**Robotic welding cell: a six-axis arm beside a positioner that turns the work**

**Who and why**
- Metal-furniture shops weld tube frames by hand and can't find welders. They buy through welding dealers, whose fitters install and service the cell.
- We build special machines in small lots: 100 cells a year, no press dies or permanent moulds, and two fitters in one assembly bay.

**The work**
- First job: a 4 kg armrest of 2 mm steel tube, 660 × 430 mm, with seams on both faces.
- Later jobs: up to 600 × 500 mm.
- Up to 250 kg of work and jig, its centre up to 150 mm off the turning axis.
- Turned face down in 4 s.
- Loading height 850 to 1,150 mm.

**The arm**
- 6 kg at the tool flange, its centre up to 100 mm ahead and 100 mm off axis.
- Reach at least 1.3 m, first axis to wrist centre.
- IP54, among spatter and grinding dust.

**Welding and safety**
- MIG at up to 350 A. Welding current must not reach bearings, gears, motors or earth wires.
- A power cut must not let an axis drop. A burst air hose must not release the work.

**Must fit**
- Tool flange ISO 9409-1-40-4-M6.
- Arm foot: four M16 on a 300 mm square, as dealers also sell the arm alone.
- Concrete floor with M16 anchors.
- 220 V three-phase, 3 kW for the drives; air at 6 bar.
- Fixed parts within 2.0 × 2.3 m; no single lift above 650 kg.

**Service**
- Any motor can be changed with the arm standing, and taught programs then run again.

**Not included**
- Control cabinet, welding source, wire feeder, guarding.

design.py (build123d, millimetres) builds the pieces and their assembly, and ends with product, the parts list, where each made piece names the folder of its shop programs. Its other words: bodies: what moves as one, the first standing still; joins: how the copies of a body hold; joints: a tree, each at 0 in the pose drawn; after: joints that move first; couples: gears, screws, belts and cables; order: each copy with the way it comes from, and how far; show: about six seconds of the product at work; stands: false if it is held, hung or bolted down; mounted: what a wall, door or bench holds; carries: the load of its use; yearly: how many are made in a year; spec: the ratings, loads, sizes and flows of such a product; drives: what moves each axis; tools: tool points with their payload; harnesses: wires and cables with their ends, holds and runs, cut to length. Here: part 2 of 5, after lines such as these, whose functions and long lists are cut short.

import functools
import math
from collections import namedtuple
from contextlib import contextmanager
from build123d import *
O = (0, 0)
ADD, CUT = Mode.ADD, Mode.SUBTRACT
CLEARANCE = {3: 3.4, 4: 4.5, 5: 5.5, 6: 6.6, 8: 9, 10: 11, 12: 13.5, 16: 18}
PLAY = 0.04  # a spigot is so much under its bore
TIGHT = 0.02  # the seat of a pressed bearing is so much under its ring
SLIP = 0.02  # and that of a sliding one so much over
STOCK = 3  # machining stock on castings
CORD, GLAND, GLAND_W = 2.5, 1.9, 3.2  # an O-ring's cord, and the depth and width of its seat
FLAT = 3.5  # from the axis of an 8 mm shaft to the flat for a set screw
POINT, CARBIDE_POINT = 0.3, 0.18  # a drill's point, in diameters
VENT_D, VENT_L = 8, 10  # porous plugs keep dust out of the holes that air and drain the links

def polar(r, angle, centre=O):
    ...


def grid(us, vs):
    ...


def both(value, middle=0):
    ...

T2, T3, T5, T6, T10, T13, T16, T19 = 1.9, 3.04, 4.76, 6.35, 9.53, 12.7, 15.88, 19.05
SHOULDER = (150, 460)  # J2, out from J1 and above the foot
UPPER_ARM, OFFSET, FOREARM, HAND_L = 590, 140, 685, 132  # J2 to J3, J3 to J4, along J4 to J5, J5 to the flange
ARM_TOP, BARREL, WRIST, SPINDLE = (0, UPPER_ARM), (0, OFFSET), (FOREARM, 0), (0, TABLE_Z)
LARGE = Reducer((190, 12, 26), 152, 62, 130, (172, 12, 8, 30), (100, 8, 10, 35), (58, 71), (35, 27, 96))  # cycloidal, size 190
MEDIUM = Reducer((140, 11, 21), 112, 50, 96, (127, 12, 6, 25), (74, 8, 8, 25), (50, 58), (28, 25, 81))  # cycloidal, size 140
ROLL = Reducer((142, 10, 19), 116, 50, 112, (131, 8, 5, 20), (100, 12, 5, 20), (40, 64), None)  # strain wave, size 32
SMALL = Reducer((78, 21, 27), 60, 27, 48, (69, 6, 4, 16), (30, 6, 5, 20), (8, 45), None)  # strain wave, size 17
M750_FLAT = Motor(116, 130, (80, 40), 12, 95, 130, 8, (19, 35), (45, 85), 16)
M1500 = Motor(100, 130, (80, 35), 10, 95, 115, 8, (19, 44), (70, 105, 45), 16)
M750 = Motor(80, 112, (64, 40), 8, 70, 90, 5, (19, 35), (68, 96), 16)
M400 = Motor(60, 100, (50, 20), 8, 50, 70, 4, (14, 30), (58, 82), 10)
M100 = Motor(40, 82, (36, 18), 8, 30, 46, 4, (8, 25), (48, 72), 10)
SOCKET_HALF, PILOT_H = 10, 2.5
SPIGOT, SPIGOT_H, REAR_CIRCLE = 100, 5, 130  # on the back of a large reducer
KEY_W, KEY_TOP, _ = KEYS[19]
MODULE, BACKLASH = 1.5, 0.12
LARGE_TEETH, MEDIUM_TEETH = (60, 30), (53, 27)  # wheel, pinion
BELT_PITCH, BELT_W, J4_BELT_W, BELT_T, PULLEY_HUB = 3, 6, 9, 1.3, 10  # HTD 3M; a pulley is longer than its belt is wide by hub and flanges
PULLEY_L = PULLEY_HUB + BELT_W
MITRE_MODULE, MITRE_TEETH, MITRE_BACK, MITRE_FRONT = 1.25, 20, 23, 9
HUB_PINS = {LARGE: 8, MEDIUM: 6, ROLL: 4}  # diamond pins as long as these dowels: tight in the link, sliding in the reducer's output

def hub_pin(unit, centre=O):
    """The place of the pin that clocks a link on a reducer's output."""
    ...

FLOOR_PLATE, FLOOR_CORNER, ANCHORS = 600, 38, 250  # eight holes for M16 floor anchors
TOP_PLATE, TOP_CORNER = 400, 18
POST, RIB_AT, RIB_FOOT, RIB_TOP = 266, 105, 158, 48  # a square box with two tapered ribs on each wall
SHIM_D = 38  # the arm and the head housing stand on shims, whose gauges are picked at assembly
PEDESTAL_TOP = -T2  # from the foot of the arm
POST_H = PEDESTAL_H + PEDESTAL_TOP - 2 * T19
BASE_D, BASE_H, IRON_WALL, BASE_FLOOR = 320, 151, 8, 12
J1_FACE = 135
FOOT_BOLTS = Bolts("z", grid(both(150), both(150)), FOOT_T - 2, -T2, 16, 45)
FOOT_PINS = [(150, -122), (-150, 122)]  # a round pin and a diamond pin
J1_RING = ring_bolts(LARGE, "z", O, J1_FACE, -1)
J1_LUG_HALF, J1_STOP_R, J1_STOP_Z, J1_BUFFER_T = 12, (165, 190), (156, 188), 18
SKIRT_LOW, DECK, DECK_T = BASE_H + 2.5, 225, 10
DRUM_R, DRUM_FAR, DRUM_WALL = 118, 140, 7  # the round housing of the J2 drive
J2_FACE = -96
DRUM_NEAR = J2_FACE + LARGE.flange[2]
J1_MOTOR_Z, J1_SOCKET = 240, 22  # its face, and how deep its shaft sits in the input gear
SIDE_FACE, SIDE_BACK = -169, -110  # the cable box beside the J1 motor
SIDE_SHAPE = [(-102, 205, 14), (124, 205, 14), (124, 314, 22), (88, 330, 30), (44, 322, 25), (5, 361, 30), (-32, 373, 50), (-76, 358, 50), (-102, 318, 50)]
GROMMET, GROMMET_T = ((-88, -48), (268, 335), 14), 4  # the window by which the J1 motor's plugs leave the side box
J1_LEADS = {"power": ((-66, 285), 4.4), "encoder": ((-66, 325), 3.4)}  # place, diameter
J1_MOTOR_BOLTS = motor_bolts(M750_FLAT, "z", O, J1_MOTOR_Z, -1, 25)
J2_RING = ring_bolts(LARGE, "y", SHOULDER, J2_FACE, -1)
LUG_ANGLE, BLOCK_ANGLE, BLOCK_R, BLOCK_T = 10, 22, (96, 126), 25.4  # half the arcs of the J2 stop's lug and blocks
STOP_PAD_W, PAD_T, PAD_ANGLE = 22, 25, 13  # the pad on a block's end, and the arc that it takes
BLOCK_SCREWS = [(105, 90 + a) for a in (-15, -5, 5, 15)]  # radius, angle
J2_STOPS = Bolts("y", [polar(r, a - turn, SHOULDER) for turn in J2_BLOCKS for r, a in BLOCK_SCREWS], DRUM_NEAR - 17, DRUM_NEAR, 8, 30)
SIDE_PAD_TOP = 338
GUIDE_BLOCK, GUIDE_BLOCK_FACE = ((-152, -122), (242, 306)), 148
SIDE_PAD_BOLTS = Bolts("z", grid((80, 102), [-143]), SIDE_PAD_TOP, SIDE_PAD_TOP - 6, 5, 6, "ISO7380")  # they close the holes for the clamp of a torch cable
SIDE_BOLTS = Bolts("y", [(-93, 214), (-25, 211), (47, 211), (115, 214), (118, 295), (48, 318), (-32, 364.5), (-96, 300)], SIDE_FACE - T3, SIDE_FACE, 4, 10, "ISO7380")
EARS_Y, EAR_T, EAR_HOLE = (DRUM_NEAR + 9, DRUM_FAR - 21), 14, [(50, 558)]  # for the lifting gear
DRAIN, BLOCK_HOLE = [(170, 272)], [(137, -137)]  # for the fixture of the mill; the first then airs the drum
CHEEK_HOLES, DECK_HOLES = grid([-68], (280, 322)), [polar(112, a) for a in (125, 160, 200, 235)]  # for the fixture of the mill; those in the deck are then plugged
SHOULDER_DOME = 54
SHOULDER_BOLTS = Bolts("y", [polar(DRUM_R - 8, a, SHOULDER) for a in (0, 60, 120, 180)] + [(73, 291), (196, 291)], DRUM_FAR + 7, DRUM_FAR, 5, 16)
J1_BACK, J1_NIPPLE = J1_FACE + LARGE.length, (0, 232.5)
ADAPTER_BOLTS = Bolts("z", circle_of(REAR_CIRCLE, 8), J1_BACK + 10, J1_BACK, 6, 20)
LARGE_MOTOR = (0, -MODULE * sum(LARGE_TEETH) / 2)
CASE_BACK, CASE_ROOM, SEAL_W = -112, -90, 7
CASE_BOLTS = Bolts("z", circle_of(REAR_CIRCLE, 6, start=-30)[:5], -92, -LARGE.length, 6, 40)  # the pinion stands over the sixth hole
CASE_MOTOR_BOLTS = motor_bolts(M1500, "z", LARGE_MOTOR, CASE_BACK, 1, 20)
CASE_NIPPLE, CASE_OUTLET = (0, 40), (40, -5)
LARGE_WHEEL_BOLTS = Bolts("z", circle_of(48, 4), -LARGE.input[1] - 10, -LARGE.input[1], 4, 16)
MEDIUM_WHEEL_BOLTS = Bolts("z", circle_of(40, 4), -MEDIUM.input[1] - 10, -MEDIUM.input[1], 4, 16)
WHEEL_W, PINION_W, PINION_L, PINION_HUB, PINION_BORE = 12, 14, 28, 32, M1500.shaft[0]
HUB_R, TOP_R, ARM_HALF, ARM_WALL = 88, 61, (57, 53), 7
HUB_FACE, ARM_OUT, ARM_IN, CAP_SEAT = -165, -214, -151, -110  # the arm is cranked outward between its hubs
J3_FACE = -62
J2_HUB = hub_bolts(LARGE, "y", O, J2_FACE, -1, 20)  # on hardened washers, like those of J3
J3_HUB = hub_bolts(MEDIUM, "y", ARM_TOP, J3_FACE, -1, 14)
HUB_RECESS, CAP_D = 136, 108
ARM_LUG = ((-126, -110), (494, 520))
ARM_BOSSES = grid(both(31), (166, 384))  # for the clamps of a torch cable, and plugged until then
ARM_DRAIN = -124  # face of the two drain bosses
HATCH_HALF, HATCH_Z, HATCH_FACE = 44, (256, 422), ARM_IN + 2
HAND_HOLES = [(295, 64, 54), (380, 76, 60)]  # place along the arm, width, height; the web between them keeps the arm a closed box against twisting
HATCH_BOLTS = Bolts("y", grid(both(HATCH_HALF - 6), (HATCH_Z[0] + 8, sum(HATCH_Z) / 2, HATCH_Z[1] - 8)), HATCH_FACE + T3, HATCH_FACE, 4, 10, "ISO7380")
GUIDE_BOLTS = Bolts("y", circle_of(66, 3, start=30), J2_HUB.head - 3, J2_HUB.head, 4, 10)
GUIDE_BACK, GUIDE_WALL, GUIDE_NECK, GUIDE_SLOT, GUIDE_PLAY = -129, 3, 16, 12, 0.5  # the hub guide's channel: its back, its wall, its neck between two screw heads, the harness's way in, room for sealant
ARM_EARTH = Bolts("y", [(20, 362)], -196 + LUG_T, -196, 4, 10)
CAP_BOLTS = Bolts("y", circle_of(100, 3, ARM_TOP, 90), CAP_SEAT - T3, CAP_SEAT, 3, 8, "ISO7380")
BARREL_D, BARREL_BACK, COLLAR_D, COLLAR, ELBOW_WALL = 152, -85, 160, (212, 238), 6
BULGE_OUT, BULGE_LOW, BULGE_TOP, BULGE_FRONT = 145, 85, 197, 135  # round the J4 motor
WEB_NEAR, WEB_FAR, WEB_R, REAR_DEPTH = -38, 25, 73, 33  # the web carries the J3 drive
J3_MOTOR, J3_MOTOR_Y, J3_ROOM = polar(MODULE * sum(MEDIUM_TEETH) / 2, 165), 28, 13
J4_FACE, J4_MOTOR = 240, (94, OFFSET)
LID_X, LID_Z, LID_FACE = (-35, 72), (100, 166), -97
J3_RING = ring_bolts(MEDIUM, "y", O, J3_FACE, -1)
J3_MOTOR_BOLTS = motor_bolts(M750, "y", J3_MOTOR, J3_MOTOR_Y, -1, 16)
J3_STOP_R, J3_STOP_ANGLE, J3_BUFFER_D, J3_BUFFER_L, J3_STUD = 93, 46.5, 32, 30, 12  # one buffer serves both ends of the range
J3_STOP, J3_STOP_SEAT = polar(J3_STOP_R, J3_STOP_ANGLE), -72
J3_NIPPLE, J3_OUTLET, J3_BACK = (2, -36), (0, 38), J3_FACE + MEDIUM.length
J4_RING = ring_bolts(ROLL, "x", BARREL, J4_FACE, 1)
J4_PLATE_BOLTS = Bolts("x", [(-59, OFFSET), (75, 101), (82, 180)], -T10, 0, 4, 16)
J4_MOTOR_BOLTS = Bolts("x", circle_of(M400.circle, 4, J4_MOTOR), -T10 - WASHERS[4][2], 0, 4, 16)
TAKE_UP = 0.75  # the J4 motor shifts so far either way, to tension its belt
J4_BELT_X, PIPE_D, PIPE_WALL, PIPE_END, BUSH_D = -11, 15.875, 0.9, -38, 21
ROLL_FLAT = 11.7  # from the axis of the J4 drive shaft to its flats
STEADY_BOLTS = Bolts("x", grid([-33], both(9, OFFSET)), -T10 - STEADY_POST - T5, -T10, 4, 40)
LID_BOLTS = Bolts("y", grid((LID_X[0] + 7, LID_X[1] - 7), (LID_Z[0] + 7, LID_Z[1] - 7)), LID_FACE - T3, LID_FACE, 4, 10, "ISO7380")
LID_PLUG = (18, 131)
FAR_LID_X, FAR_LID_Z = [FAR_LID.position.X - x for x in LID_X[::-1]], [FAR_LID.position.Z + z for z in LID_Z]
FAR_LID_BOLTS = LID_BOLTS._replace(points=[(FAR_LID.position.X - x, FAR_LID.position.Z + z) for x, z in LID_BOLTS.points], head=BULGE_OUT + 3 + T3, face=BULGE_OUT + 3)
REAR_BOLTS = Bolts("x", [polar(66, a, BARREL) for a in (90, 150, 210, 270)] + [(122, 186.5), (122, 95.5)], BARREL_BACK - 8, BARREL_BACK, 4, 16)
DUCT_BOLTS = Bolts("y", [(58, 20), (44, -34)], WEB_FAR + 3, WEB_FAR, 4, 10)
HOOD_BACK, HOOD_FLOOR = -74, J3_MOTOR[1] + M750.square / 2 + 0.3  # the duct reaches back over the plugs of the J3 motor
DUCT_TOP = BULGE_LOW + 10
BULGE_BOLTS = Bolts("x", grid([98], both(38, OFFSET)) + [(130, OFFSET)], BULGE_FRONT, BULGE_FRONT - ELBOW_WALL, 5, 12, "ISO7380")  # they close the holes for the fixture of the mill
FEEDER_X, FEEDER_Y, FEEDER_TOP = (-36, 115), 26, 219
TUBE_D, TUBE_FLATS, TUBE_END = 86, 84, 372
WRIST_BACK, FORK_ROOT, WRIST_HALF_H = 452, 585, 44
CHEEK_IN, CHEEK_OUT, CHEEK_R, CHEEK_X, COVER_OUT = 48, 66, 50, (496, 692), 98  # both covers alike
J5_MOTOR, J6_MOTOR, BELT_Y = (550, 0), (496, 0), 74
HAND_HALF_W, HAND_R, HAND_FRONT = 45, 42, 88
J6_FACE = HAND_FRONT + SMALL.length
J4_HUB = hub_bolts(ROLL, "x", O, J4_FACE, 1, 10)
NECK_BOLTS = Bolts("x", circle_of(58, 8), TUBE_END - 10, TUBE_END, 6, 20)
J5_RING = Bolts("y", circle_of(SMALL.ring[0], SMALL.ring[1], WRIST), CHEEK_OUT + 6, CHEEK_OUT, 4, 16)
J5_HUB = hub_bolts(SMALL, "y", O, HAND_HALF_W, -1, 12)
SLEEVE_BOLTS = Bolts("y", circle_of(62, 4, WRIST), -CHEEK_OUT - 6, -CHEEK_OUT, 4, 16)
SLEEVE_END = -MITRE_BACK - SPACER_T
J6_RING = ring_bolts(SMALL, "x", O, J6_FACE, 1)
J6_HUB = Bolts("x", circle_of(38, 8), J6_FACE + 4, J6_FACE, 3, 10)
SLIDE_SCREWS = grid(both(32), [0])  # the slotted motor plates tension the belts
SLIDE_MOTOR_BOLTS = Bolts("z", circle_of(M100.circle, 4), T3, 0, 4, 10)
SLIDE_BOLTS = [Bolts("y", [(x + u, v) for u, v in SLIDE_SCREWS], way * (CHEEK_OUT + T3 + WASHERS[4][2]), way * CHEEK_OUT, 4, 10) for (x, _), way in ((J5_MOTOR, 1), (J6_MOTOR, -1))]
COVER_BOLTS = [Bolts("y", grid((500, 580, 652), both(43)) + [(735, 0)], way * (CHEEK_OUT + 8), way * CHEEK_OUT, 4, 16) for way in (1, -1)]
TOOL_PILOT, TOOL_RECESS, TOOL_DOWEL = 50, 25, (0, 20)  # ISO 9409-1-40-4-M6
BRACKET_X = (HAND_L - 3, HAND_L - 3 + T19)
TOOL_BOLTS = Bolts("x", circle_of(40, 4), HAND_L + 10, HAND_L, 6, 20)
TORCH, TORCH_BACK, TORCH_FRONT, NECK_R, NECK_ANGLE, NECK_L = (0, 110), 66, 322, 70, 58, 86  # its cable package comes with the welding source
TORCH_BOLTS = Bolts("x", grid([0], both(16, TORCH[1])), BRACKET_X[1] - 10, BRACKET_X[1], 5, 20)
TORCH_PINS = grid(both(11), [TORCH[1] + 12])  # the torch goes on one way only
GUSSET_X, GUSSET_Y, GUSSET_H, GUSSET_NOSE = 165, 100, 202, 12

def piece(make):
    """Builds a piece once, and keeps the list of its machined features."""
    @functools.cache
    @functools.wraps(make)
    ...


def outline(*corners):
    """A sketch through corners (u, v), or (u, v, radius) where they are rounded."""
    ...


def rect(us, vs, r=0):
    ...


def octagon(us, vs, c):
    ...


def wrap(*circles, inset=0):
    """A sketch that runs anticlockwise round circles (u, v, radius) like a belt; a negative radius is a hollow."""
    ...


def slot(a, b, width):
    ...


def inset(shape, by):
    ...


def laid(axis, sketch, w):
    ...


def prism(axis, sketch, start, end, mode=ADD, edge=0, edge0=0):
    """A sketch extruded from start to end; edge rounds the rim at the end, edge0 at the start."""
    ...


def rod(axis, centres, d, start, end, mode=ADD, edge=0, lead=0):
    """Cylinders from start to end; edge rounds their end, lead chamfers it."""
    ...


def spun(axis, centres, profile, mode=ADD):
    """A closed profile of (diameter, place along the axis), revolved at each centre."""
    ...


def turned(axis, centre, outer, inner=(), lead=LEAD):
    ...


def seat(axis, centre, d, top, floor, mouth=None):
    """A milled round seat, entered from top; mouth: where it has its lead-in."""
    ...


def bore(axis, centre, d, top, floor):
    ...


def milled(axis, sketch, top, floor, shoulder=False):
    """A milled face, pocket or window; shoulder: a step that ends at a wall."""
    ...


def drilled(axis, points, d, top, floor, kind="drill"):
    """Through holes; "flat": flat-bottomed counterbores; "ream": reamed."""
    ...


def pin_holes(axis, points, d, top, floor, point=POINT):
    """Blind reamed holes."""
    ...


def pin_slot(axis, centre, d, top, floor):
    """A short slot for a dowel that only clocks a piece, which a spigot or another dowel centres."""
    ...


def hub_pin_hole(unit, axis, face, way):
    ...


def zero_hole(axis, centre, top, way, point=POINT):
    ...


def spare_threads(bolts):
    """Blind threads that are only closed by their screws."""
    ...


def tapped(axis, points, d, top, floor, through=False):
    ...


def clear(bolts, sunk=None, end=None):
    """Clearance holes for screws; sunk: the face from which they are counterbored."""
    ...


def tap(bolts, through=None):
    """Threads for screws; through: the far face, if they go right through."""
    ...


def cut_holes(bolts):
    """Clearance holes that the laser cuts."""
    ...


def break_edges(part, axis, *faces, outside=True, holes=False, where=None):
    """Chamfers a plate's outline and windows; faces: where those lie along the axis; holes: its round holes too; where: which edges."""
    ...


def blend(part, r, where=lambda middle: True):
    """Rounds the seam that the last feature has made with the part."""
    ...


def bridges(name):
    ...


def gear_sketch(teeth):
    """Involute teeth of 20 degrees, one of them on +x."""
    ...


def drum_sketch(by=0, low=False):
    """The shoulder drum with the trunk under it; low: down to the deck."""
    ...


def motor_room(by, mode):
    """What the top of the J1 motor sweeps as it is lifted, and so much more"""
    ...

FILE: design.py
@functools.cache
def turret_casting():
    side, low = outline(*SIDE_SHAPE), SKIRT_LOW - STOCK
    cheek = outline((-105, DECK - 2, 6), (72, DECK - 2), (72, 450), (40, 450), (25, 362, 60), (-105, 362, 24))
    with BuildPart() as rim:  # the skirt sweeps up into the side box
        prism("x", wrap((-116, 290, 10), (-116, 212, 10), (-30, 212, 10), (-36, 288, -62)), -BASE_D / 2, -90)
        spun("z", O, [(BASE_D - 20, DECK - 8), (BASE_D, DECK - 8), (BASE_D, 310), (BASE_D - 20, 310)], Mode.INTERSECT)
    with BuildPart() as lining:  # the drum's wall follows the niche over the J1 motor
        motor_room(3 + DRUM_WALL, ADD)
        prism("y", drum_sketch(2, True), *both(60), Mode.INTERSECT)
    with BuildPart() as part:
        rod("z", O, BASE_D, low, DECK, edge=5)  # skirt and deck
        prism("y", cheek, 104, DRUM_FAR - 2)  # the cheek that braces the drum
        prism("y", outline((-96, DECK + 8, 6), (52, DECK + 8, 6), (52, 353, 10), (-96, 353, 15)), 104, DRUM_FAR - 11, CUT, edge=4)
        prism("y", drum_sketch(low=True), DRUM_NEAR + 2, DRUM_FAR - 1, edge0=5)
        prism("y", drum_sketch(0.5), DRUM_FAR - 1, DRUM_FAR + STOCK)
        rod("y", SHOULDER, 2 * DRUM_R - 7, DRUM_NEAR + 8, DRUM_NEAR - STOCK)
        prism("y", side, SIDE_FACE - STOCK, SIDE_BACK, edge=5)  # side box
        blend(part, 3)
        prism("x", rect(*GUIDE_BLOCK, 4), 120, GUIDE_BLOCK_FACE, edge=3)  # block for a cable guide
        prism("y", rect((64, 122), (DECK - 5, 300), 10), SIDE_BACK - 8, DRUM_NEAR + 10)
        for y in EARS_Y:
            prism("y", outline((36, 470), (125, 560), (118, 571), (31, 577, 12)), y, y + EAR_T)
        add(rim.part)
        prism("x", rect(both(J1_LUG_HALF), J1_STOP_Z, 2), BASE_D / 2 - 6, J1_STOP_R[1], edge=2)  # J1 stop lug
        prism("y", outline((3, 357), (37, 323), (43, 329, 2), (9, 363, 2)), SIDE_FACE + 3, SIDE_BACK - 8)  # the two pads on the side box
        prism("z", rect((70, 112), (SIDE_FACE + 6, SIDE_BACK - 13), 5), 314, SIDE_PAD_TOP, edge=2)
        prism("y", drum_sketch(DRUM_WALL, True), DRUM_NEAR + 18, DRUM_FAR - 14, CUT, edge=3, edge0=3)
        add(lining.part)
        motor_room(3, CUT)
        rod("z", O, BASE_D - 14, DECK - DECK_T - 9, DECK)
        prism("y", rect((64, 85), (DECK - 2, J1_MOTOR_Z + 32), 5), *both(52))  # the trunk's wall is thicker beside the J1 motor
        prism("y", drum_sketch(16), DRUM_FAR - 15, DRUM_FAR + STOCK, CUT)
        rod("y", SHOULDER, LARGE.body - 2 * STOCK, DRUM_NEAR - STOCK, DRUM_NEAR + 19, CUT)
        prism("y", inset(side, 12), SIDE_FACE - STOCK, SIDE_FACE + 15, CUT)
        prism("y", inset(side, DRUM_WALL), SIDE_FACE + 14, SIDE_BACK - DRUM_WALL, CUT)
        prism("y", rect((72, 114), (DECK + 8, 292), 8), SIDE_BACK - 10, DRUM_NEAR + 22, CUT)  # cable way
        prism("y", rect(*GROMMET), SIDE_BACK - 10, SIDE_BACK, CUT)
        spun("z", O, [(200, low), (BASE_D - 2 * IRON_WALL, low), (BASE_D - 2 * IRON_WALL, DECK - DECK_T - 5), (BASE_D - 2 * IRON_WALL - 10, DECK - DECK_T), (180, DECK - DECK_T), (172, 200), (200, 186)], CUT)  # the room of the cable loop
        spun("z", O, [(0, low), (202, low), (202, J1_RING.face - STOCK), (146, J1_RING.face - STOCK), (146, J1_BACK - 2), (154, J1_BACK + 2), (154, J1_MOTOR_Z + 16), (120, J1_MOTOR_Z + 30), (0, J1_MOTOR_Z + 30)], CUT)  # for the J1 drive
        prism("z", rect((-62, 30), (-146, -119), 10), 206, DECK + 2, CUT)
        bridges("Turret")
    return part.part


@piece
def make_turret():
    with BuildPart() as part:
        add(turret_casting())
        tapped("y", EAR_HOLE, 10, EARS_Y[0], EARS_Y[0] + EAR_T, True)
        tapped("y", EAR_HOLE, 10, EARS_Y[1] + EAR_T, EARS_Y[1], True)
        tapped("y", CHEEK_HOLES, 8, DRUM_FAR - 2, DRUM_FAR - 11, True)
        tapped("y", DRAIN, VENT_D, DRUM_NEAR + 2, DRUM_NEAR + 18, True)
        tapped("y", DRAIN, VENT_D, DRUM_FAR - 1, DRUM_FAR - 14, True)
        drilled("z", BLOCK_HOLE, CLEARANCE[8], *GUIDE_BLOCK[1][::-1])
        tapped("z", DECK_HOLES, 8, DECK - DECK_T, DECK, True)
        milled("y", rect((0, 300), (255, 610)), DRUM_FAR + STOCK, DRUM_FAR)
        tap(SHOULDER_BOLTS)
        milled("y", rect((-130, 150), (180, 400)), SIDE_FACE - STOCK, SIDE_FACE)
        tap(SIDE_BOLTS)
        seat("y", SHOULDER, 2 * DRUM_R - 3, DRUM_NEAR - STOCK, DRUM_NEAR)
        bore("y", SHOULDER, LARGE.body, DRUM_NEAR, DRUM_NEAR + 19)
        tap(J2_RING, DRUM_NEAR + 18)
        tapped("y", J2_STOPS.points, J2_STOPS.d, DRUM_NEAR, DRUM_NEAR + 21)
        seat("z", O, 206, J1_RING.face - STOCK, J1_RING.face)
        bore("z", O, LARGE.body, J1_RING.face, J1_FACE + LARGE.length + 2)
        tap(J1_RING)
        seat("z", O, BASE_D + 5, SKIRT_LOW - STOCK, SKIRT_LOW)
        spare_threads(SIDE_PAD_BOLTS)
        zero_hole("x", (0, sum(J1_STOP_Z) / 2), J1_STOP_R[1], -1)
        zero_hole("x", (DRUM_NEAR + 12, SHOULDER[1]), SHOULDER[0] + DRUM_R, -1)
    return part.part


@piece
def make_motor_adapter():
    across, room, floor = LARGE.body - 2, 84, J1_MOTOR_Z - PILOT_H - GLAND
    with BuildPart() as part:
        turned("z", O, [(across, J1_BACK, J1_MOTOR_Z)],
               [(SPIGOT + 2 * GLAND_W, J1_BACK, J1_BACK + GLAND), (SPIGOT, J1_BACK + GLAND, J1_BACK + SPIGOT_H + 1), (room, J1_BACK + SPIGOT_H + 1, floor), (M750_FLAT.pilot, floor, J1_MOTOR_Z)])
        clear(ADAPTER_BOLTS, J1_MOTOR_Z)
        tap(J1_MOTOR_BOLTS)
        for axis, way in (("x", -1), ("y", 1)):  # grease inlet and outlet
            tapped(axis, [J1_NIPPLE], 6, way * across / 2, way * (across / 2 - 8))
            drilled(axis, [J1_NIPPLE], 3, way * (across / 2 - 8), way * (room / 2 - 1))
    return part.part


def stop_face(r, way):
    """A point on the end of a J2 stop block, which is parallel to the lug as that meets the pad."""
    angle = 90 + way * (BLOCK_ANGLE + PAD_ANGLE)
    return polar(PAD_T, angle - way * 90, polar(r, angle))


@piece
def make_stop_block():
    screws, front = J2_STOPS._replace(points=[polar(*screw) for screw in BLOCK_SCREWS]), DRUM_NEAR - BLOCK_T
    with BuildPart() as part:
        rod("y", O, 2 * BLOCK_R[1], DRUM_NEAR, front)
        rod("y", O, 2 * BLOCK_R[0], DRUM_NEAR, front, CUT)
        prism("y", outline(stop_face(60, -1), stop_face(160, -1), stop_face(160, 1), stop_face(60, 1)), DRUM_NEAR, front, Mode.INTERSECT)
        drilled("y", screws.points, 14, front, screws.head, "flat")
        clear(screws)
    return part.part


@piece
def make_cable_grommet():
    """It is slit, to go over the J1 motor's leads."""
    with BuildPart() as part:
        prism("y", inset(rect(*GROMMET), -6), SIDE_BACK, SIDE_BACK + GROMMET_T)
        for (x, z), d in J1_LEADS.values():
            rod("y", (x, z), d, SIDE_BACK, SIDE_BACK + GROMMET_T, CUT)
            prism("y", rect((x, x + 30), both(0.3, z)), SIDE_BACK, SIDE_BACK + GROMMET_T, CUT)
    return part.part


@piece
def make_side_cover():
    with BuildPart() as part:
        prism("y", outline(*SIDE_SHAPE), SIDE_FACE, SIDE_FACE - T3)
        cut_holes(SIDE_BOLTS)
    return part.part


def dome(by, start, end, mode):
    """The rounded body of the shoulder cover."""
    crown = wrap((*SHOULDER, 86), (138, 358, 36), (160, 358, 36), inset=by)
    rim = wrap((*SHOULDER, DRUM_R - 12), (108, 328, 30), (176, 328, 30), inset=by)
    with BuildPart() as body:
        loft([laid("y", rim, start), laid("y", crown, end)])
        fillet(body.faces().sort_by(Axis.Y)[-1].edges(), 10 - by)
    add(body.part, mode=mode)


@functools.cache
def shoulder_cover_casting():
    with BuildPart() as part:
        prism("y", drum_sketch(), DRUM_FAR - 2, DRUM_FAR + 10, edge=4)
        dome(0, DRUM_FAR + 9, DRUM_FAR + SHOULDER_DOME, ADD)
        blend(part, 3)
        dome(5, DRUM_FAR - 2, DRUM_FAR + SHOULDER_DOME - 5, CUT)
    return part.part


@piece
def make_shoulder_cover():
    with BuildPart() as part:
        add(shoulder_cover_casting())
        clear(SHOULDER_BOLTS, DRUM_FAR + 16, DRUM_FAR - 2)
        milled("y", rect((0, 300), (255, 610)), DRUM_FAR - 2, DRUM_FAR)
    return part.part


@functools.cache
def gear_case_casting():
    low = LARGE_MOTOR[1] - 42
    with BuildPart() as part:
        prism("z", wrap((0, 0, 74), (-42, low, 10), (42, low, 10)), -LARGE.length + 2, CASE_BACK - 2)
        rod("z", O, 94, -LARGE.length + 2, CASE_ROOM + STOCK, CUT, edge=3)
        rod("z", LARGE_MOTOR, 46, CASE_BACK - 2, -69, CUT, edge=3)
        rod("z", O, 26, CASE_ROOM + STOCK, CASE_BACK - 2, CUT)
    return part.part


@piece
def make_gear_case():
    field = rect(both(100), (-145, 100))
    with BuildPart() as part:
        add(gear_case_casting())
        milled("z", field, -LARGE.length + 2, -LARGE.length)
        seat("z", O, SPIGOT + 2 * GLAND_W, -LARGE.length, -LARGE.length - GLAND)
        bore("z", O, SPIGOT, -LARGE.length - GLAND, CASE_ROOM)
        bore("z", O, 47, CASE_ROOM, CASE_ROOM - SEAL_W)
        seat("z", O, 32, CASE_ROOM - SEAL_W, CASE_BACK - 1)
        milled("z", field, CASE_BACK - 2, CASE_BACK)
        bore("z", LARGE_MOTOR, M1500.pilot, CASE_BACK, CASE_BACK + PILOT_H + GLAND)
        seat("z", LARGE_MOTOR, 52, CASE_BACK + PILOT_H + GLAND, -66)
        clear(CASE_BOLTS, CASE_BACK)
        tap(CASE_MOTOR_BOLTS)
        tapped("z", [CASE_NIPPLE, CASE_OUTLET], 6, CASE_BACK, CASE_ROOM, True)
    return part.part


def wheel(teeth, unit, bolts):
    """It is bolted to a reducer's hollow input, round the cable pipe."""
    face = bolts.face
    with BuildPart() as part:
        turned("z", O, [(MODULE * (teeth + 2), bolts.head, bolts.head + WHEEL_W)], [(unit.pipe[0] + 3, bolts.head, face), (unit.input[0], face, bolts.head + WHEEL_W)], 0.3)
        prism("z", gear_sketch(teeth), bolts.head, bolts.head + WHEEL_W, Mode.INTERSECT)
        clear(bolts)
    return part.part


def pinion(teeth):
    """Its toothed end is at z = 0, flush with the motor's shaft."""
    with BuildPart() as part:
        turned("z", O, [(PINION_HUB, -PINION_L, -PINION_W), (MODULE * (teeth + 2), -PINION_W, 0)], [(PINION_BORE, -PINION_L, 0)], 0.3)
        prism("z", gear_sketch(teeth), -PINION_L, 0, Mode.INTERSECT)
        prism("z", rect((0, KEY_TOP), both(KEY_W / 2)), -PINION_L, 0, CUT)
        tapped("y", [(0, 7 - PINION_L)], 5, PINION_HUB / 2, 8, True)
    return part.part


@piece
def make_large_wheel():
    return wheel(LARGE_TEETH[0], LARGE, LARGE_WHEEL_BOLTS)


@piece
def make_large_pinion():
    return pinion(LARGE_TEETH[1])


@piece
def make_elbow_wheel():
    return wheel(MEDIUM_TEETH[0], MEDIUM, MEDIUM_WHEEL_BOLTS)


@piece
def make_elbow_pinion():
    return pinion(MEDIUM_TEETH[1])


# ================================================================ the arm: upper arm
def arm_sketch(by=0):
    """The upper arm from the side: two hubs and a waist."""
    waist = [(ARM_HALF[0] + 500, 215, -500), (ARM_HALF[1] + 200, 515, -200)]
    return wrap((0, 0, HUB_R), *waist, (*ARM_TOP, TOP_R), *[(-u, v, r) for u, v, r in waist[::-1]], inset=by)


@functools.cache
def upper_arm_casting():
    crank = outline((HUB_FACE, -100), (HUB_FACE, 62, 50), (ARM_OUT, 118, 60), (ARM_OUT, 443, 110), (CAP_SEAT + 1, 555, 30), (CAP_SEAT + 1, 670),
                    (J3_FACE - 2, 670), (J3_FACE - 2, 531, 12), (ARM_IN, 468, 85), (ARM_IN, 215, 200), (J2_FACE - 2, 110, 100), (J2_FACE - 2, -100))
    hollow = outline((-158, 50), (-160, 67), (ARM_OUT + ARM_WALL, 121, 53), (ARM_OUT + ARM_WALL, 440, 103), (-123, 530), (CAP_SEAT - 2, 530), (CAP_SEAT + 5, 533), (CAP_SEAT + 5, 556),
                     (-79, 556), (-79, 529), (ARM_IN - ARM_WALL, 472, 92), (ARM_IN - ARM_WALL, 213, 207), (-119, 138), (-119, 50))
    with BuildPart() as room:
        prism("x", hollow, -100, 100)
        prism("y", arm_sketch(ARM_WALL + 2), -230, -50, Mode.INTERSECT)
        fillet([e for e in room.edges() if e.bounding_box().size.Z > 0.01 and 50 < (e @ 0.5).Z < 530], 3)
        rod("y", O, HUB_RECESS + 16, -230, -50, CUT)
        rod("y", ARM_TOP, CAP_D + 4, -230, -50, CUT)  # the hubs stay solid, but for a cable way into each
        prism("z", rect(both(13), (-160, -132), 5), 50, 85)
        prism("z", rect(both(22), (CAP_SEAT + 5.5, -79.5), 5), 530, 556)
    with BuildPart() as part:
        prism("y", arm_sketch(), -230, -50)
        prism("x", crank, -100, 100, Mode.INTERSECT)
        rims = [e for e in part.edges() if e.bounding_box().size.Z > 0.01]
        fillet(rims, 8)
        rod("y", O, 2 * HUB_R - 22, J2_FACE - 6, J2_FACE + 3 + 2)
        rod("y", ARM_TOP, 2 * TOP_R - 14, J3_FACE - 12, J3_FACE + 3 + 2)
        rod("y", ARM_TOP, CAP_D - 1, CAP_SEAT + 10, CAP_SEAT - 2)
        prism("y", outline(*[(*polar(r, 90 + way * LUG_ANGLE), 2) for r, way in ((BLOCK_R[0] + 2, 1), (BLOCK_R[0] + 2, -1), (BLOCK_R[1], -1), (BLOCK_R[1], 1))]), -114, DRUM_NEAR - 3)  # J2 stop lug
        prism("x", rect(*ARM_LUG, 4), ARM_HALF[1] - 8, ARM_HALF[1] + 18, edge=2)
        rod("y", O, HUB_RECESS - 2 * STOCK, -230, J2_HUB.head - STOCK, CUT, edge=3)
        rod("y", ARM_TOP, 86, -150, J3_HUB.head - 2, CUT, edge=3)
        rod("y", [O, ARM_TOP], 34, -150, -50, CUT)
        prism("y", rect(both(HATCH_HALF), HATCH_Z, 8), ARM_IN - 3, HATCH_FACE + STOCK)  # rim of the hand holes
        for z, width, height in HAND_HOLES:
            prism("y", slot(*grid(both((width - height) / 2), [z]), height), ARM_IN - 12, HATCH_FACE + STOCK, CUT)
        add(room.part, mode=CUT)
        bridges("Upper arm")
        rod("y", ARM_EARTH.points, 13, ARM_OUT + 3, ARM_EARTH.face + 2)
        rod("y", ARM_BOSSES[::2], 16, ARM_DRAIN - 12, ARM_DRAIN, edge=1)
        rod("y", ARM_BOSSES, 16, ARM_OUT + 14, ARM_OUT - 2, edge=1)
    return part.part


@piece
def make_upper_arm():
    with BuildPart() as part:
        add(upper_arm_casting())
        for centre, face, unit, d in ((O, J2_FACE, LARGE, 2 * HUB_R), (ARM_TOP, J3_FACE, MEDIUM, 2 * TOP_R)):
            seat("y", centre, d, face + 5, face + 3)
            bore("y", centre, unit.output, face + 3, face)
        milled("y", rect(both(HATCH_HALF + 4), (HATCH_Z[0] - 4, HATCH_Z[1] + 4), 10), HATCH_FACE + STOCK, HATCH_FACE)
        tap(HATCH_BOLTS, ARM_IN - ARM_WALL)
        seat("y", O, HUB_RECESS, -180, J2_HUB.head)
        bore("y", O, 40, J2_HUB.head, J2_FACE + 1)
        seat("y", ARM_TOP, CAP_D + 1, -132, CAP_SEAT)
        seat("y", ARM_TOP, 92, CAP_SEAT, J3_HUB.head)
        bore("y", ARM_TOP, 44, J3_HUB.head, J3_FACE + 1)
        clear(J2_HUB)
        clear(J3_HUB)
        hub_pin_hole(LARGE, "y", J2_FACE, -1)
        drilled("y", hub_pin(MEDIUM, ARM_TOP), HUB_PINS[MEDIUM], J3_FACE, J3_HUB.head, "ream")
        zero_hole("x", (-114, 0), HUB_R, -1)
        zero_hole("x", (-80, UPPER_ARM), -TOP_R, 1)
        tap(GUIDE_BOLTS)
        drilled("y", ARM_EARTH.points, 15, ARM_EARTH.face + 2, ARM_EARTH.face, "flat")
        tap(ARM_EARTH)
        tap(CAP_BOLTS)
        tapped("y", ARM_BOSSES, 6, ARM_OUT - 2, ARM_OUT + 14, True)
        tapped("y", ARM_BOSSES[::2], VENT_D, ARM_DRAIN, ARM_DRAIN - 22, True)  # for the fixture of the mill, and then drains
    return part.part


@piece
def make_hub_guide():
    """The ribbed middle of the shoulder hub, which leads the harness from the J2 axis into the arm.
    It goes on over the laid harness by the slot in its neck; the floor and the wall of the hub's recess then shut it against dust and spatter."""
    foot, top, reach = GUIDE_BOLTS.face, HUB_FACE - 1, HUB_RECESS / 2
    with BuildPart() as part:
        rod("y", O, 78, foot, GUIDE_BOLTS.head)
        rod("y", O, 52, foot, top, edge=10)
        prism("z", rect(both(16), (top + 1, GUIDE_BACK), 6), 0, reach)
        prism("z", rect(both(GUIDE_NECK / 2), (GUIDE_BACK, foot)), 0, reach)
        rod("y", O, HUB_RECESS - 2 * GUIDE_PLAY, foot, top, Mode.INTERSECT)
        for angle in (0, 180, 225, 315):  # ribs between the screw heads
            prism("y", slot(polar(22, angle), polar(64, angle), 5), foot, top + 14)
        rod("y", O, 46, foot, top + 3, CUT, edge=7)
        prism("z", rect(both(13), (top + 4, GUIDE_BACK - GUIDE_WALL), 3), 0, reach, CUT)
        prism("z", rect(both(GUIDE_SLOT / 2), (GUIDE_BACK - GUIDE_WALL, foot)), 0, reach, CUT)
        cut_holes(GUIDE_BOLTS)
    return part.part


@piece
def make_arm_cover():
    with BuildPart() as part:
        prism("y", rect(both(HATCH_HALF), HATCH_Z, 8), HATCH_FACE, HATCH_BOLTS.head)
        cut_holes(HATCH_BOLTS)
    return part.part


@piece
def make_elbow_cap():
    with BuildPart() as part:
        rod("y", ARM_TOP, CAP_D, CAP_SEAT, CAP_SEAT - T3)
        cut_holes(CAP_BOLTS)
    return part.part


# ================================================================ the arm: elbow
def barrel_sketch(by=0):
    """The barrel with the bulge of the J4 motor beside it."""
    with BuildSketch() as sketch:
        add(outline((30, BULGE_LOW + by), (BULGE_OUT - by, BULGE_LOW + by, 26 - by), (BULGE_OUT - by, BULGE_TOP - by, 26 - by), (30, BULGE_TOP - by)))
        with Locations(BARREL):
            Circle(BARREL_D / 2 - by)
        fillet([v for v in sketch.vertices() if 31 < v.X < 70], 14 + by)
    return sketch.sketch

@functools.cache
def elbow_housing_casting():
    back, ring = BARREL_BACK - STOCK, J3_RING.face
    with BuildPart() as part:
        prism("x", barrel_sketch(), back, BULGE_FRONT)
        rod("x", BARREL, BARREL_D, BULGE_FRONT, COLLAR[0])
        spun("x", BARREL, [(0, COLLAR[0] - 4), (BARREL_D - 1, COLLAR[0] - 4), (COLLAR_D, COLLAR[0]), (COLLAR_D, COLLAR[1] - 3), (COLLAR_D - 6, COLLAR[1]), (0, COLLAR[1])])  # collar
        prism("y", wrap((0, 0, WEB_R), (138, 84, 10), (-52, 84, 10)), WEB_NEAR, WEB_FAR, edge=4, edge0=2)  # web
        blend(part, 5)
        rod("y", O, MEDIUM.flange[0], WEB_NEAR + 2, ring - STOCK)
        prism("y", rect(both(42, J3_MOTOR[0]), both(42, J3_MOTOR[1]), 10), -16, J3_MOTOR_Y + STOCK, edge0=6)  # pad of the J3 motor
        prism("y", rect(LID_X, LID_Z, 6), -50, LID_FACE - STOCK)
        blend(part, 4)
        prism("y", rect(FAR_LID_X, FAR_LID_Z, 6), BULGE_OUT - 4, FAR_LID_BOLTS.face + STOCK)
        prism("y", rect((HOOD_BACK - 2, -40), (50, 74), 3), WEB_FAR - 8, WEB_FAR - 0.5)  # it closes the hood over the J3 plugs
        prism("z", rect((-22, 58), (-95, -72), 4), LID_Z[1] - 2, LID_Z[1] + 5, edge=1.5)
        prism("y", wrap((*J3_STOP, 8), *[(*polar(26, J3_STOP_ANGLE + a, J3_STOP), 8) for a in both(42)]), WEB_NEAR + 3, LID_FACE - STOCK)  # the cradle behind the J3 buffer
        for x in FEEDER_X:  # pads for a wire feeder
            prism("z", slot((x, -FEEDER_Y), (x, FEEDER_Y), 20), 200, FEEDER_TOP, edge=1.5)
        prism("z", rect((178, 226), both(9), 4), 210, 229, edge=3)  # boss of the J4 zero hole
        prism("x", barrel_sketch(ELBOW_WALL), back, BULGE_FRONT - ELBOW_WALL, CUT)
        rod("x", BARREL, BARREL_D - 2 * ELBOW_WALL, BULGE_FRONT - ELBOW_WALL, 200, CUT, edge=4)
        rod("x", BARREL, ROLL.body - 2 * STOCK, 199, COLLAR[1], CUT)
        rod("x", BARREL, ROLL.flange[0] - 3, J4_RING.face + STOCK, COLLAR[1], CUT)
        prism("y", rect((LID_X[0] + 13, LID_X[1] - 13), (LID_Z[0] + 7, LID_Z[1] - 7), 6), -45, LID_FACE - STOCK, CUT)
        prism("y", rect((FAR_LID_X[0] + 13, FAR_LID_X[1] - 13), (FAR_LID_Z[0] + 7, FAR_LID_Z[1] - 7), 6), BULGE_OUT - 10, FAR_LID_BOLTS.face + STOCK, CUT)
        prism("y", outline((74, 14, 5), (136, 90), (30, 90), (62, 42, 20)), WEB_NEAR + 8, WEB_FAR - 8, CUT)  # the web is cored
        rod("y", O, MEDIUM.body - 2 * STOCK, ring - STOCK, -13, CUT)
        rod("y", O, 82, -13, J3_ROOM - STOCK, CUT, edge=3)  # the room of the spur gears
        rod("y", J3_MOTOR, 41, J3_MOTOR_Y + STOCK, -6, CUT, edge=3)
        rod("x", REAR_BOLTS.points, 13, back, BARREL_BACK + 18, edge=3)
        for (y, z), root in zip(J4_PLATE_BOLTS.points, ((-69, 162), (75, 92), (82, 189))):  # lugs for the motor plate
            prism("x", slot((y, z), root, 12), -2, 16)
        rod("z", grid(FEEDER_X, both(FEEDER_Y)), 14, 208, 198, edge=3)
        prism("z", rect((12, 44), (44, 80), 10), 70, 104, CUT)  # cable way
        bridges("Elbow housing")
    return part.part


@piece
def make_elbow_housing():
    with BuildPart() as part:
        add(elbow_housing_casting())
        tapped("x", BULGE_BOLTS.points, BULGE_BOLTS.d, BULGE_BOLTS.head, BULGE_BOLTS.face, True)
        milled("y", rect((-60, 122), (25, 188)), LID_FACE - STOCK, LID_FACE)
        seat("y", O, MEDIUM.flange[0] + 3, J3_RING.head - 8, J3_RING.face)
        bore("y", O, MEDIUM.body, J3_RING.face, J3_BACK + GLAND)
        seat("y", O, 88, J3_BACK + GLAND, J3_ROOM)
        bore("y", O, 38, J3_ROOM, J3_ROOM + SEAL_W)
        for bolts in (J3_RING, LID_BOLTS):
            tap(bolts)
        seat("y", J3_STOP, J3_BUFFER_D + 0.4, LID_FACE, J3_STOP_SEAT)
        tapped("y", [J3_STOP], 8, J3_STOP_SEAT, J3_STOP_SEAT + J3_STUD + 2)
        zero_hole("x", (-28, 0), -WEB_R, 1, CARBIDE_POINT)
        zero_hole("z", (214, 0), 229, -1)
        milled("y", rect(both(46, J3_MOTOR[0]), both(46, J3_MOTOR[1]), 10), J3_MOTOR_Y + STOCK, J3_MOTOR_Y)
        bore("y", J3_MOTOR, M750.pilot, J3_MOTOR_Y, J3_MOTOR_Y - PILOT_H - GLAND)
        seat("y", J3_MOTOR, 47, J3_MOTOR_Y - PILOT_H - GLAND, -8)
        drilled("y", [O], 25, WEB_FAR, J3_ROOM + SEAL_W)
        milled("y", rect((-10, 150), (80, 200)), FAR_LID_BOLTS.face + STOCK, FAR_LID_BOLTS.face)
        tap(FAR_LID_BOLTS, BULGE_OUT - ELBOW_WALL)
        tap(J3_MOTOR_BOLTS)
        tap(DUCT_BOLTS)
        tapped("y", [J3_NIPPLE, J3_OUTLET], 6, WEB_FAR, J3_ROOM, True)
        seat("x", BARREL, ROLL.flange[0] + 3, COLLAR[1], J4_RING.face)
        bore("x", BARREL, ROLL.body, J4_RING.face, 198)
        tap(J4_RING)
        milled("x", rect((-80, 149), (61, 220), 10), BARREL_BACK - STOCK, BARREL_BACK)
        tap(REAR_BOLTS)
        drilled("x", J4_PLATE_BOLTS.points[:1], 19, -2, 0, "flat")
        drilled("x", J4_PLATE_BOLTS.points[1:], 15, -2, 0, "flat")
        tap(J4_PLATE_BOLTS)
        tapped("z", grid(FEEDER_X, both(FEEDER_Y)), 6, FEEDER_TOP, FEEDER_TOP - 12)
        tapped("z", grid((-8, 18, 44), [-84]), 6, LID_Z[1] + 5, LID_Z[1] - 1)
    return part.part


@functools.cache
def rear_cover_casting():
    end = BARREL_BACK - REAR_DEPTH
    with BuildPart() as part:
        prism("x", barrel_sketch(), BARREL_BACK + 2, end, edge=11)
        rod("x", BARREL, BARREL_D - 32, end + 1, end - 3, edge=2)  # its raised round face
        prism("x", barrel_sketch(4), BARREL_BACK + 2, end + 4, CUT, edge=7)
        rod("x", BARREL, BARREL_D - 42, end + 5, end + 1, CUT, edge=2)
        rod("x", REAR_BOLTS.points, 14, BARREL_BACK + 2, end + 3.5)
    return part.part


@piece
def make_rear_cover():
    with BuildPart() as part:
        add(rear_cover_casting())
        clear(REAR_BOLTS, BARREL_BACK - REAR_DEPTH, BARREL_BACK + 2)
        milled("x", rect((-101, 170), (39, 241)), BARREL_BACK + 2, BARREL_BACK)
    return part.part


@piece
def make_service_lid():
    with BuildPart() as part:
        prism("y", rect(LID_X, LID_Z, 6), LID_FACE, LID_FACE - T3)
        cut_holes(LID_BOLTS)
        rod("y", LID_PLUG, 16, LID_FACE, LID_FACE - T3, CUT)
    return part.part


@piece
def make_cable_duct():
    """It slides on over the J3 motor, whose flat top closes the slot for the sockets."""
    def shape(by, top):
        return outline((-15 + by, -26 + by, 12 - by), (50 - by, -26 + by, 20 - by), (50 - by, top), (HOOD_BACK + by, top), (HOOD_BACK + by, HOOD_FLOOR + by), (-15 + by, HOOD_FLOOR + by))
    with BuildPart() as part:
        prism("y", shape(0, BULGE_LOW + 18), WEB_FAR, BULGE_OUT - 2, edge=3)
        prism("y", rect((HOOD_BACK - 5, 70), (DUCT_TOP, BULGE_TOP)), WEB_FAR, BULGE_OUT, CUT)  # the end wall stops square, at its full thickness
        for point, root in zip(DUCT_BOLTS.points, ((46, 20), (34, -20))):
            prism("y", slot(point, root, 12), WEB_FAR, DUCT_BOLTS.head)
        prism("y", shape(2, BULGE_LOW + 30), WEB_FAR, BULGE_OUT - 4, CUT, edge=1)
        prism("z", rect(both(SOCKET_HALF + 1, J3_MOTOR[0]), (WEB_FAR, J3_MOTOR_Y + M750.sockets[1] + SOCKET_HALF + 1)), HOOD_FLOOR - 1, HOOD_FLOOR + 3, CUT)
        prism("y", rect((HOOD_BACK - 5, -15), both(43, J3_MOTOR[1])), WEB_FAR, J3_MOTOR_Y + 0.5, CUT)  # for the motor's pad
        prism("x", barrel_sketch(-1), HOOD_BACK - 5, 70, CUT)
        prism("x", outline((WEB_FAR, 61), (WEB_FAR + 3, 69), (WEB_FAR, 69)), 44, 52, CUT)  # over the casting's blend
        cut_holes(DUCT_BOLTS)
    return part.part


@piece
def make_roll_motor_plate():
    (a, b, c), corners = J4_PLATE_BOLTS.points, [(*p, 7) for p in J4_MOTOR_BOLTS.points]
    with BuildPart() as part:
        prism("x", wrap((*a, 6), (*BARREL, 27), (42, 92, -21), (*b, 6), corners[3], corners[0], (*c, 6), corners[1], (40, 180, -20), (*BARREL, 27)), -T10, 0)
        bore("x", J4_MOTOR, M400.pilot + 2 * TAKE_UP, 0, -T10 - 0.5)
        drilled("x", J4_MOTOR_BOLTS.points, J4_MOTOR_BOLTS.d + 2 * TAKE_UP, 0, -T10)
        bore("x", BARREL, 37 + SLIP, 0, -7.5)
        seat("x", BARREL, 33, -7.5, -T10 - 0.5)
        drilled("x", J4_PLATE_BOLTS.points, CLEARANCE[4], 0, -T10)
        tapped("x", STEADY_BOLTS.points, STEADY_BOLTS.d, 0, -T10, True)
    return part.part


@piece
def make_pipe_steady():
    """The bush on the cable pipe's rear end runs in it, which keeps the pipe clear of the drive shaft."""
    front, back = STEADY_BOLTS.head + T5, STEADY_BOLTS.head
    with BuildPart() as part:
        prism("x", wrap((*BARREL, 17), *[(*p, 6) for p in STEADY_BOLTS.points[::-1]]), back, front)
        bore("x", BARREL, BUSH_D + 0.3, front, back - 0.5)
        drilled("x", STEADY_BOLTS.points, CLEARANCE[4], front, back)
    return part.part


@piece
def make_roll_drive_shaft():
    start, end = J4_BELT_X - PULLEY_HUB - J4_BELT_W, J4_FACE - 40
    with BuildPart() as part:
        turned("x", BARREL, [(24.98, start, -9), (24.98, -9, -8, 25.01), (25.01, -8, 0), (28.575, 0, J4_FACE - ROLL.input[1]), (24.98, J4_FACE - ROLL.input[1], end)])
        rod("x", BARREL, 19.05, start, end, CUT)
        for xs in ((start - 20, J4_BELT_X + 1), (J4_FACE - ROLL.input[1] + 3, end + 20)):  # two flats at each end, for the set screws
            milled("z", rect(xs, both(16), 10), OFFSET + 12.5, OFFSET + ROLL_FLAT)
            milled("y", rect(xs, both(16, OFFSET), 10), -12.5, -ROLL_FLAT)
    return part.part


@piece
def make_cable_pipe():
    with BuildPart() as part:
        rod("x", O, PIPE_D, PIPE_END, J4_FACE)
        rod("x", O, PIPE_D - 2 * PIPE_WALL, PIPE_END, J4_FACE, CUT)
    return part.part


# ================================================================ the arm: forearm and wrist
@piece
def make_forearm_tube():
    flute = J4_HUB.head + 42
    with BuildPart() as part:
        turned("x", O, [(ROLL.output + 6, J4_FACE - 2, J4_HUB.head), (106, J4_HUB.head, flute, TUBE_D), (TUBE_D, flute, TUBE_END), (44 - PLAY, TUBE_END, TUBE_END + 3)],
               [(ROLL.output, J4_FACE - 2, J4_FACE), (72, J4_FACE, NECK_BOLTS.head), (34, NECK_BOLTS.head, TUBE_END + 3)])
        for axis, way in grid("yz", (1, -1)):
            milled(axis, rect((flute, TUBE_END + 22), both(20), 10), way * TUBE_D / 2 + way, way * TUBE_FLATS / 2)
        clear(J4_HUB, flute)
        hub_pin_hole(ROLL, "x", J4_FACE, 1)
        zero_hole("z", (J4_FACE + 5, 0), ROLL.output / 2 + 3, -1, CARBIDE_POINT)
        drilled("x", NECK_BOLTS.points, CLEARANCE[6], TUBE_END, NECK_BOLTS.head)
    return part.part


def cheek_sketch(by=0):
    return slot((CHEEK_X[0], 0), (CHEEK_X[1], 0), 2 * (CHEEK_R - by))


@functools.cache
def wrist_body_casting():
    with BuildPart() as part:
        rod("x", O, TUBE_D, TUBE_END - STOCK, WRIST_BACK + 40)
        prism("x", rect(both(TUBE_FLATS / 2), both(TUBE_FLATS / 2)), TUBE_END - STOCK, WRIST_BACK + 40, Mode.INTERSECT)
        prism("y", outline((WRIST_BACK, -WRIST_HALF_H, 36), (FORK_ROOT, -WRIST_HALF_H, 14), (FORK_ROOT, WRIST_HALF_H, 14), (WRIST_BACK, WRIST_HALF_H, 36)), *both(CHEEK_IN + 6))  # the room of the two motors
        for way in (1, -1):
            prism("y", cheek_sketch(), way * (CHEEK_OUT + STOCK), way * CHEEK_IN, edge=3)  # the cheeks of the fork
            blend(part, 2.5)
        prism("y", outline((WRIST_BACK + 5, 5 - WRIST_HALF_H, 31), (FORK_ROOT - 5, 5 - WRIST_HALF_H, 9), (FORK_ROOT - 5, WRIST_HALF_H - 5, 9), (WRIST_BACK + 5, WRIST_HALF_H - 5, 31)), *both(CHEEK_IN + 7), CUT, edge=3, edge0=3)
        rod("x", O, TUBE_FLATS - 12, WRIST_BACK + 40, TUBE_END + 18, CUT, edge=4)
        rod("x", O, 34, TUBE_END - STOCK, TUBE_END + 20, CUT)
        for (x, _), way, hand_hole in ((J5_MOTOR, 1, (470, 508)), (J6_MOTOR, -1, (538, 576))):  # windows for the motors and their plugs
            prism("y", rect(both(24, x), sorted((-23 * way, 34 * way)), 4), way * 50, way * 70, CUT)
            prism("y", rect(hand_hole, both(28), 10), way * 50, way * 70, CUT)
            rod("y", WRIST, 44, way * 40, way * 70, CUT)
        bridges("Wrist body")
    return part.part


@piece
def make_wrist_body():
    with BuildPart() as part:
        add(wrist_body_casting())
        for way, d, ring, slide, cover in zip((1, -1), (SMALL.body, 50), (J5_RING, SLEEVE_BOLTS), SLIDE_BOLTS, COVER_BOLTS):
            milled("y", rect((420, 770), both(76)), way * (CHEEK_OUT + STOCK), way * CHEEK_OUT)
            bore("y", WRIST, d, way * CHEEK_OUT, way * (CHEEK_IN - 1))
            tap(ring)
            tap(slide)
            tap(cover)
        seat("x", O, TUBE_D + 6, TUBE_END - STOCK, TUBE_END)
        bore("x", O, 44, TUBE_END, TUBE_END + 4)
        tap(NECK_BOLTS)
        zero_hole("z", (FOREARM, (CHEEK_IN + CHEEK_OUT) / 2), CHEEK_R, -1)
    return part.part


@functools.cache
def wrist_cover_casting():
    with BuildPart() as part:
        prism("y", cheek_sketch(), CHEEK_OUT - 2, COVER_OUT, edge=9)
        prism("y", cheek_sketch(4), CHEEK_OUT - 2, COVER_OUT - 4, CUT, edge=5)
        rod("y", COVER_BOLTS[0].points, 12, CHEEK_OUT - 2, COVER_OUT - 3.9)
    return part.part


@piece
def make_wrist_cover():
    with BuildPart() as part:
        add(wrist_cover_casting())
        clear(COVER_BOLTS[0], COVER_OUT, CHEEK_OUT - 2)
        milled("y", rect((420, 770), both(76)), CHEEK_OUT - 2, CHEEK_OUT)
    return part.part


@piece
def make_wrist_motor_plate():
    with BuildPart() as part:
        prism("z", wrap((-33, 0, 8), (-17, -17, 7), (17, -17, 7), (33, 0, 8), (17, 17, 7), (-17, 17, 7)), 0, T3)
        rod("z", O, M100.pilot + 0.2, 0, T3, CUT)
        cut_holes(SLIDE_MOTOR_BOLTS)
        for x, y in SLIDE_SCREWS:
            prism("z", slot((x - 2, y), (x + 2, y), CLEARANCE[4]), 0, T3, CUT)
    return part.part


@piece
def make_pivot_sleeve():
    outer = SLEEVE_BOLTS.head
    with BuildPart() as part:
        turned("y", WRIST, [(74, outer, -CHEEK_OUT), (50 - PLAY, -CHEEK_OUT, -50), (31, -50, -HAND_HALF_W), (25.01, -HAND_HALF_W, SLEEVE_END)],
               [(16 - TIGHT / 2, outer, outer + 5), (13.5, outer + 5, SLEEVE_END - 5), (16 - TIGHT / 2, SLEEVE_END - 5, SLEEVE_END)])
        clear(SLEEVE_BOLTS)
    return part.part


@piece
def make_cross_shaft():
    with BuildPart() as part:
        turned("y", O, [(8, -BELT_Y - PULLEY_L, SLEEVE_BOLTS.head + 5), (9.525, SLEEVE_BOLTS.head + 5, SLEEVE_END - 5), (8, SLEEVE_END - 5, -MITRE_FRONT)], lead=0.3)
        for ys in ((-BELT_Y - 30, -BELT_Y), (-MITRE_BACK, 30 - MITRE_BACK)):
            milled("z", rect(both(16), ys, 10), 4, FLAT)
    return part.part


@piece
def make_flange_drive_shaft():
    end = HAND_FRONT - 2
    with BuildPart() as part:
        turned("x", O, [(8, MITRE_FRONT, MITRE_BACK), (12.01, MITRE_BACK, 38), (17.462, 38, end)], lead=0.3)
        drilled("x", [O], 8, end, end - 18, "flat")
        milled("z", rect((MITRE_BACK - 30, MITRE_BACK - 1), both(16), 10), 4, FLAT)
        tapped("z", [(end - 8, 0)], 3, 8.75, 3.5, True)
    return part.part


@functools.cache
def tilt_housing_casting():
    with BuildPart() as part:
        prism("y", outline((-HAND_R, -HAND_R, HAND_R - 8), (HAND_FRONT + 2, -HAND_R), (HAND_FRONT + 2, HAND_R), (-HAND_R, HAND_R, HAND_R - 8)), -HAND_HALF_W - 2, HAND_HALF_W + 4)
        prism("x", octagon(both(HAND_HALF_W + 4), both(HAND_R + 1), 19), -HAND_R, HAND_FRONT + 2, Mode.INTERSECT)
        prism("x", octagon((-HAND_HALF_W - 2, HAND_HALF_W + 4), both(HAND_R), 11), HAND_FRONT - 14, HAND_FRONT + 2)  # collar
        rod("y", O, 36, -HAND_HALF_W - 2, J5_HUB.head - STOCK, CUT, edge=3)
        rod("x", O, 54, HAND_FRONT + 2, 42, CUT, edge=5)
    return part.part


@piece
def make_tilt_housing():
    field = rect((-70, 115), both(60))
    with BuildPart() as part:
        add(tilt_housing_casting())
        milled("y", field, -HAND_HALF_W - 2, -HAND_HALF_W)
        bore("y", O, 47 + SLIP, -HAND_HALF_W, -32)  # the reducer alone locates the housing: the bearing slides to its place before its retaining compound sets
        seat("y", O, 42, -32, J5_HUB.head)
        milled("y", field, HAND_HALF_W + 4, HAND_HALF_W + 2)
        bore("y", O, SMALL.output, HAND_HALF_W + 2, HAND_HALF_W)
        drilled("y", J5_HUB.points, CLEARANCE[5], HAND_HALF_W, J5_HUB.head)
        milled("x", rect(both(72), both(68)), HAND_FRONT + 2, HAND_FRONT)
        bore("x", O, 58, HAND_FRONT, HAND_FRONT - 3)
        bore("x", O, 32 + SLIP, 42, 28)
        seat("x", O, 28.5, 28, 8)
        tap(J6_RING)
        zero_hole("z", (0, 22), HAND_R, -1)
        zero_hole("y", (HAND_FRONT - 8, 0), HAND_HALF_W + 2, -1, CARBIDE_POINT)
    return part.part


@piece
def make_tool_flange():
    with BuildPart() as part:
        turned("x", O, [(56, J6_FACE - 2, HAND_L - 6), (TOOL_PILOT - 0.02, HAND_L - 6, HAND_L)], [(SMALL.output, J6_FACE - 2, J6_FACE), (16, J6_FACE, HAND_L - 6), (TOOL_RECESS, HAND_L - 6, HAND_L)])
        clear(J6_HUB, HAND_L)
        tap(TOOL_BOLTS, J6_FACE)
        drilled("x", [TOOL_DOWEL], 6, HAND_L, J6_FACE, "ream")
        zero_hole("y", (J6_FACE + 5, 0), 28, -1)
    return part.part


@piece
def make_torch_bracket():
    back, front = BRACKET_X
    with BuildPart() as part:
        prism("x", wrap((0, 0, 32), (37, 42, -20), (0, TORCH[1] + 10, 18), (-37, 42, -20)), back, front)
        bore("x", O, TOOL_PILOT, back, HAND_L)
        drilled("x", [TORCH], 20.5, back, front)
        drilled("x", [TOOL_DOWEL], 6, HAND_L, front, "ream")
        pin_holes("x", TORCH_PINS[:1], 4, front, front - 6, CARBIDE_POINT)
        pin_slot("x", TORCH_PINS[1], 4, front, front - 6)
        drilled("x", TORCH_BOLTS.points, 9, back, TORCH_BOLTS.head, "flat")
        clear(TORCH_BOLTS)
        clear(TOOL_BOLTS, front)
    return part.part


# ================================================================ pedestal and positioner
def flat(sketch, thickness, holes=(), d=0):
    """A plate that lies on z = 0."""
    with BuildPart() as part:
        prism("z", sketch, 0, thickness)
        if holes:
            rod("z", list(holes), d, 0, thickness, CUT)
    return part.part


def tube(width, depth, wall, r, length):
    with BuildPart() as part:
        with BuildSketch():
            RectangleRounded(width, depth, r)
            RectangleRounded(width - 2 * wall, depth - 2 * wall, r - wall, mode=CUT)
        extrude(amount=length)
    return part.part


def wall(width, height, window=None):
    """It stands on z = 0, with its outer face at x = 0."""
    with BuildPart() as part:
        prism("x", rect(both(width / 2), (0, height)), -T6, 0)
        if window:
            prism("x", rect(*window, 6), -T6, 0, CUT)
    return part.part


def lapping_wall(width, height):
    """A wall that covers its neighbour's end, so that its own edge is the corner of the box."""
    with BuildPart() as part:
        add(wall(width, height))
        break_edges(part, "x", 0)
    return part.part


def gusset(reach, height, thickness=T13, top=GUSSET_NOSE):
    """It stands on z = 0 against a wall at x = 0; its corner is snipped for the weld."""
    with BuildPart() as part:
        prism("y", outline((8, 0), (reach, 0), (reach, GUSSET_NOSE), (top, height), (0, height), (0, 8)), *both(thickness / 2))
    return part.part


@piece
def make_pedestal_floor_plate():
    anchors = [p for p in grid((-ANCHORS, 0, ANCHORS), (-ANCHORS, 0, ANCHORS)) if p != O]
    with BuildPart() as part:
        add(flat(octagon(both(FLOOR_PLATE / 2), both(FLOOR_PLATE / 2), FLOOR_CORNER), T19, anchors, 22))
        break_edges(part, "z", 0, T19, holes=True)
    return part.part


@piece
def make_pedestal_wall():
    return lapping_wall(POST - T6, POST_H)


@piece
def make_pedestal_rib():
    with BuildPart() as part:
        add(gusset(RIB_FOOT, POST_H, T16, RIB_TOP))
        break_edges(part, "y", *both(T16 / 2))
    return part.part


@piece
def make_pedestal_top_plate():
    low = PEDESTAL_TOP - T19
    with BuildPart() as part:
        prism("z", octagon(both(TOP_PLATE / 2), both(TOP_PLATE / 2), TOP_CORNER), low, PEDESTAL_TOP)
        rod("z", O, 60, low, PEDESTAL_TOP, CUT)  # vent
        tap(FOOT_BOLTS, low)
        drilled("z", FOOT_PINS, 12, PEDESTAL_TOP, low, "ream")
        break_edges(part, "z", low, PEDESTAL_TOP)
    return part.part


@piece
def make_levelling_shim():
    with BuildPart() as part:
        rod("z", O, SHIM_D, 0, T2)
        rod("z", O, CLEARANCE[16], 0, T2, CUT)
    return part.part
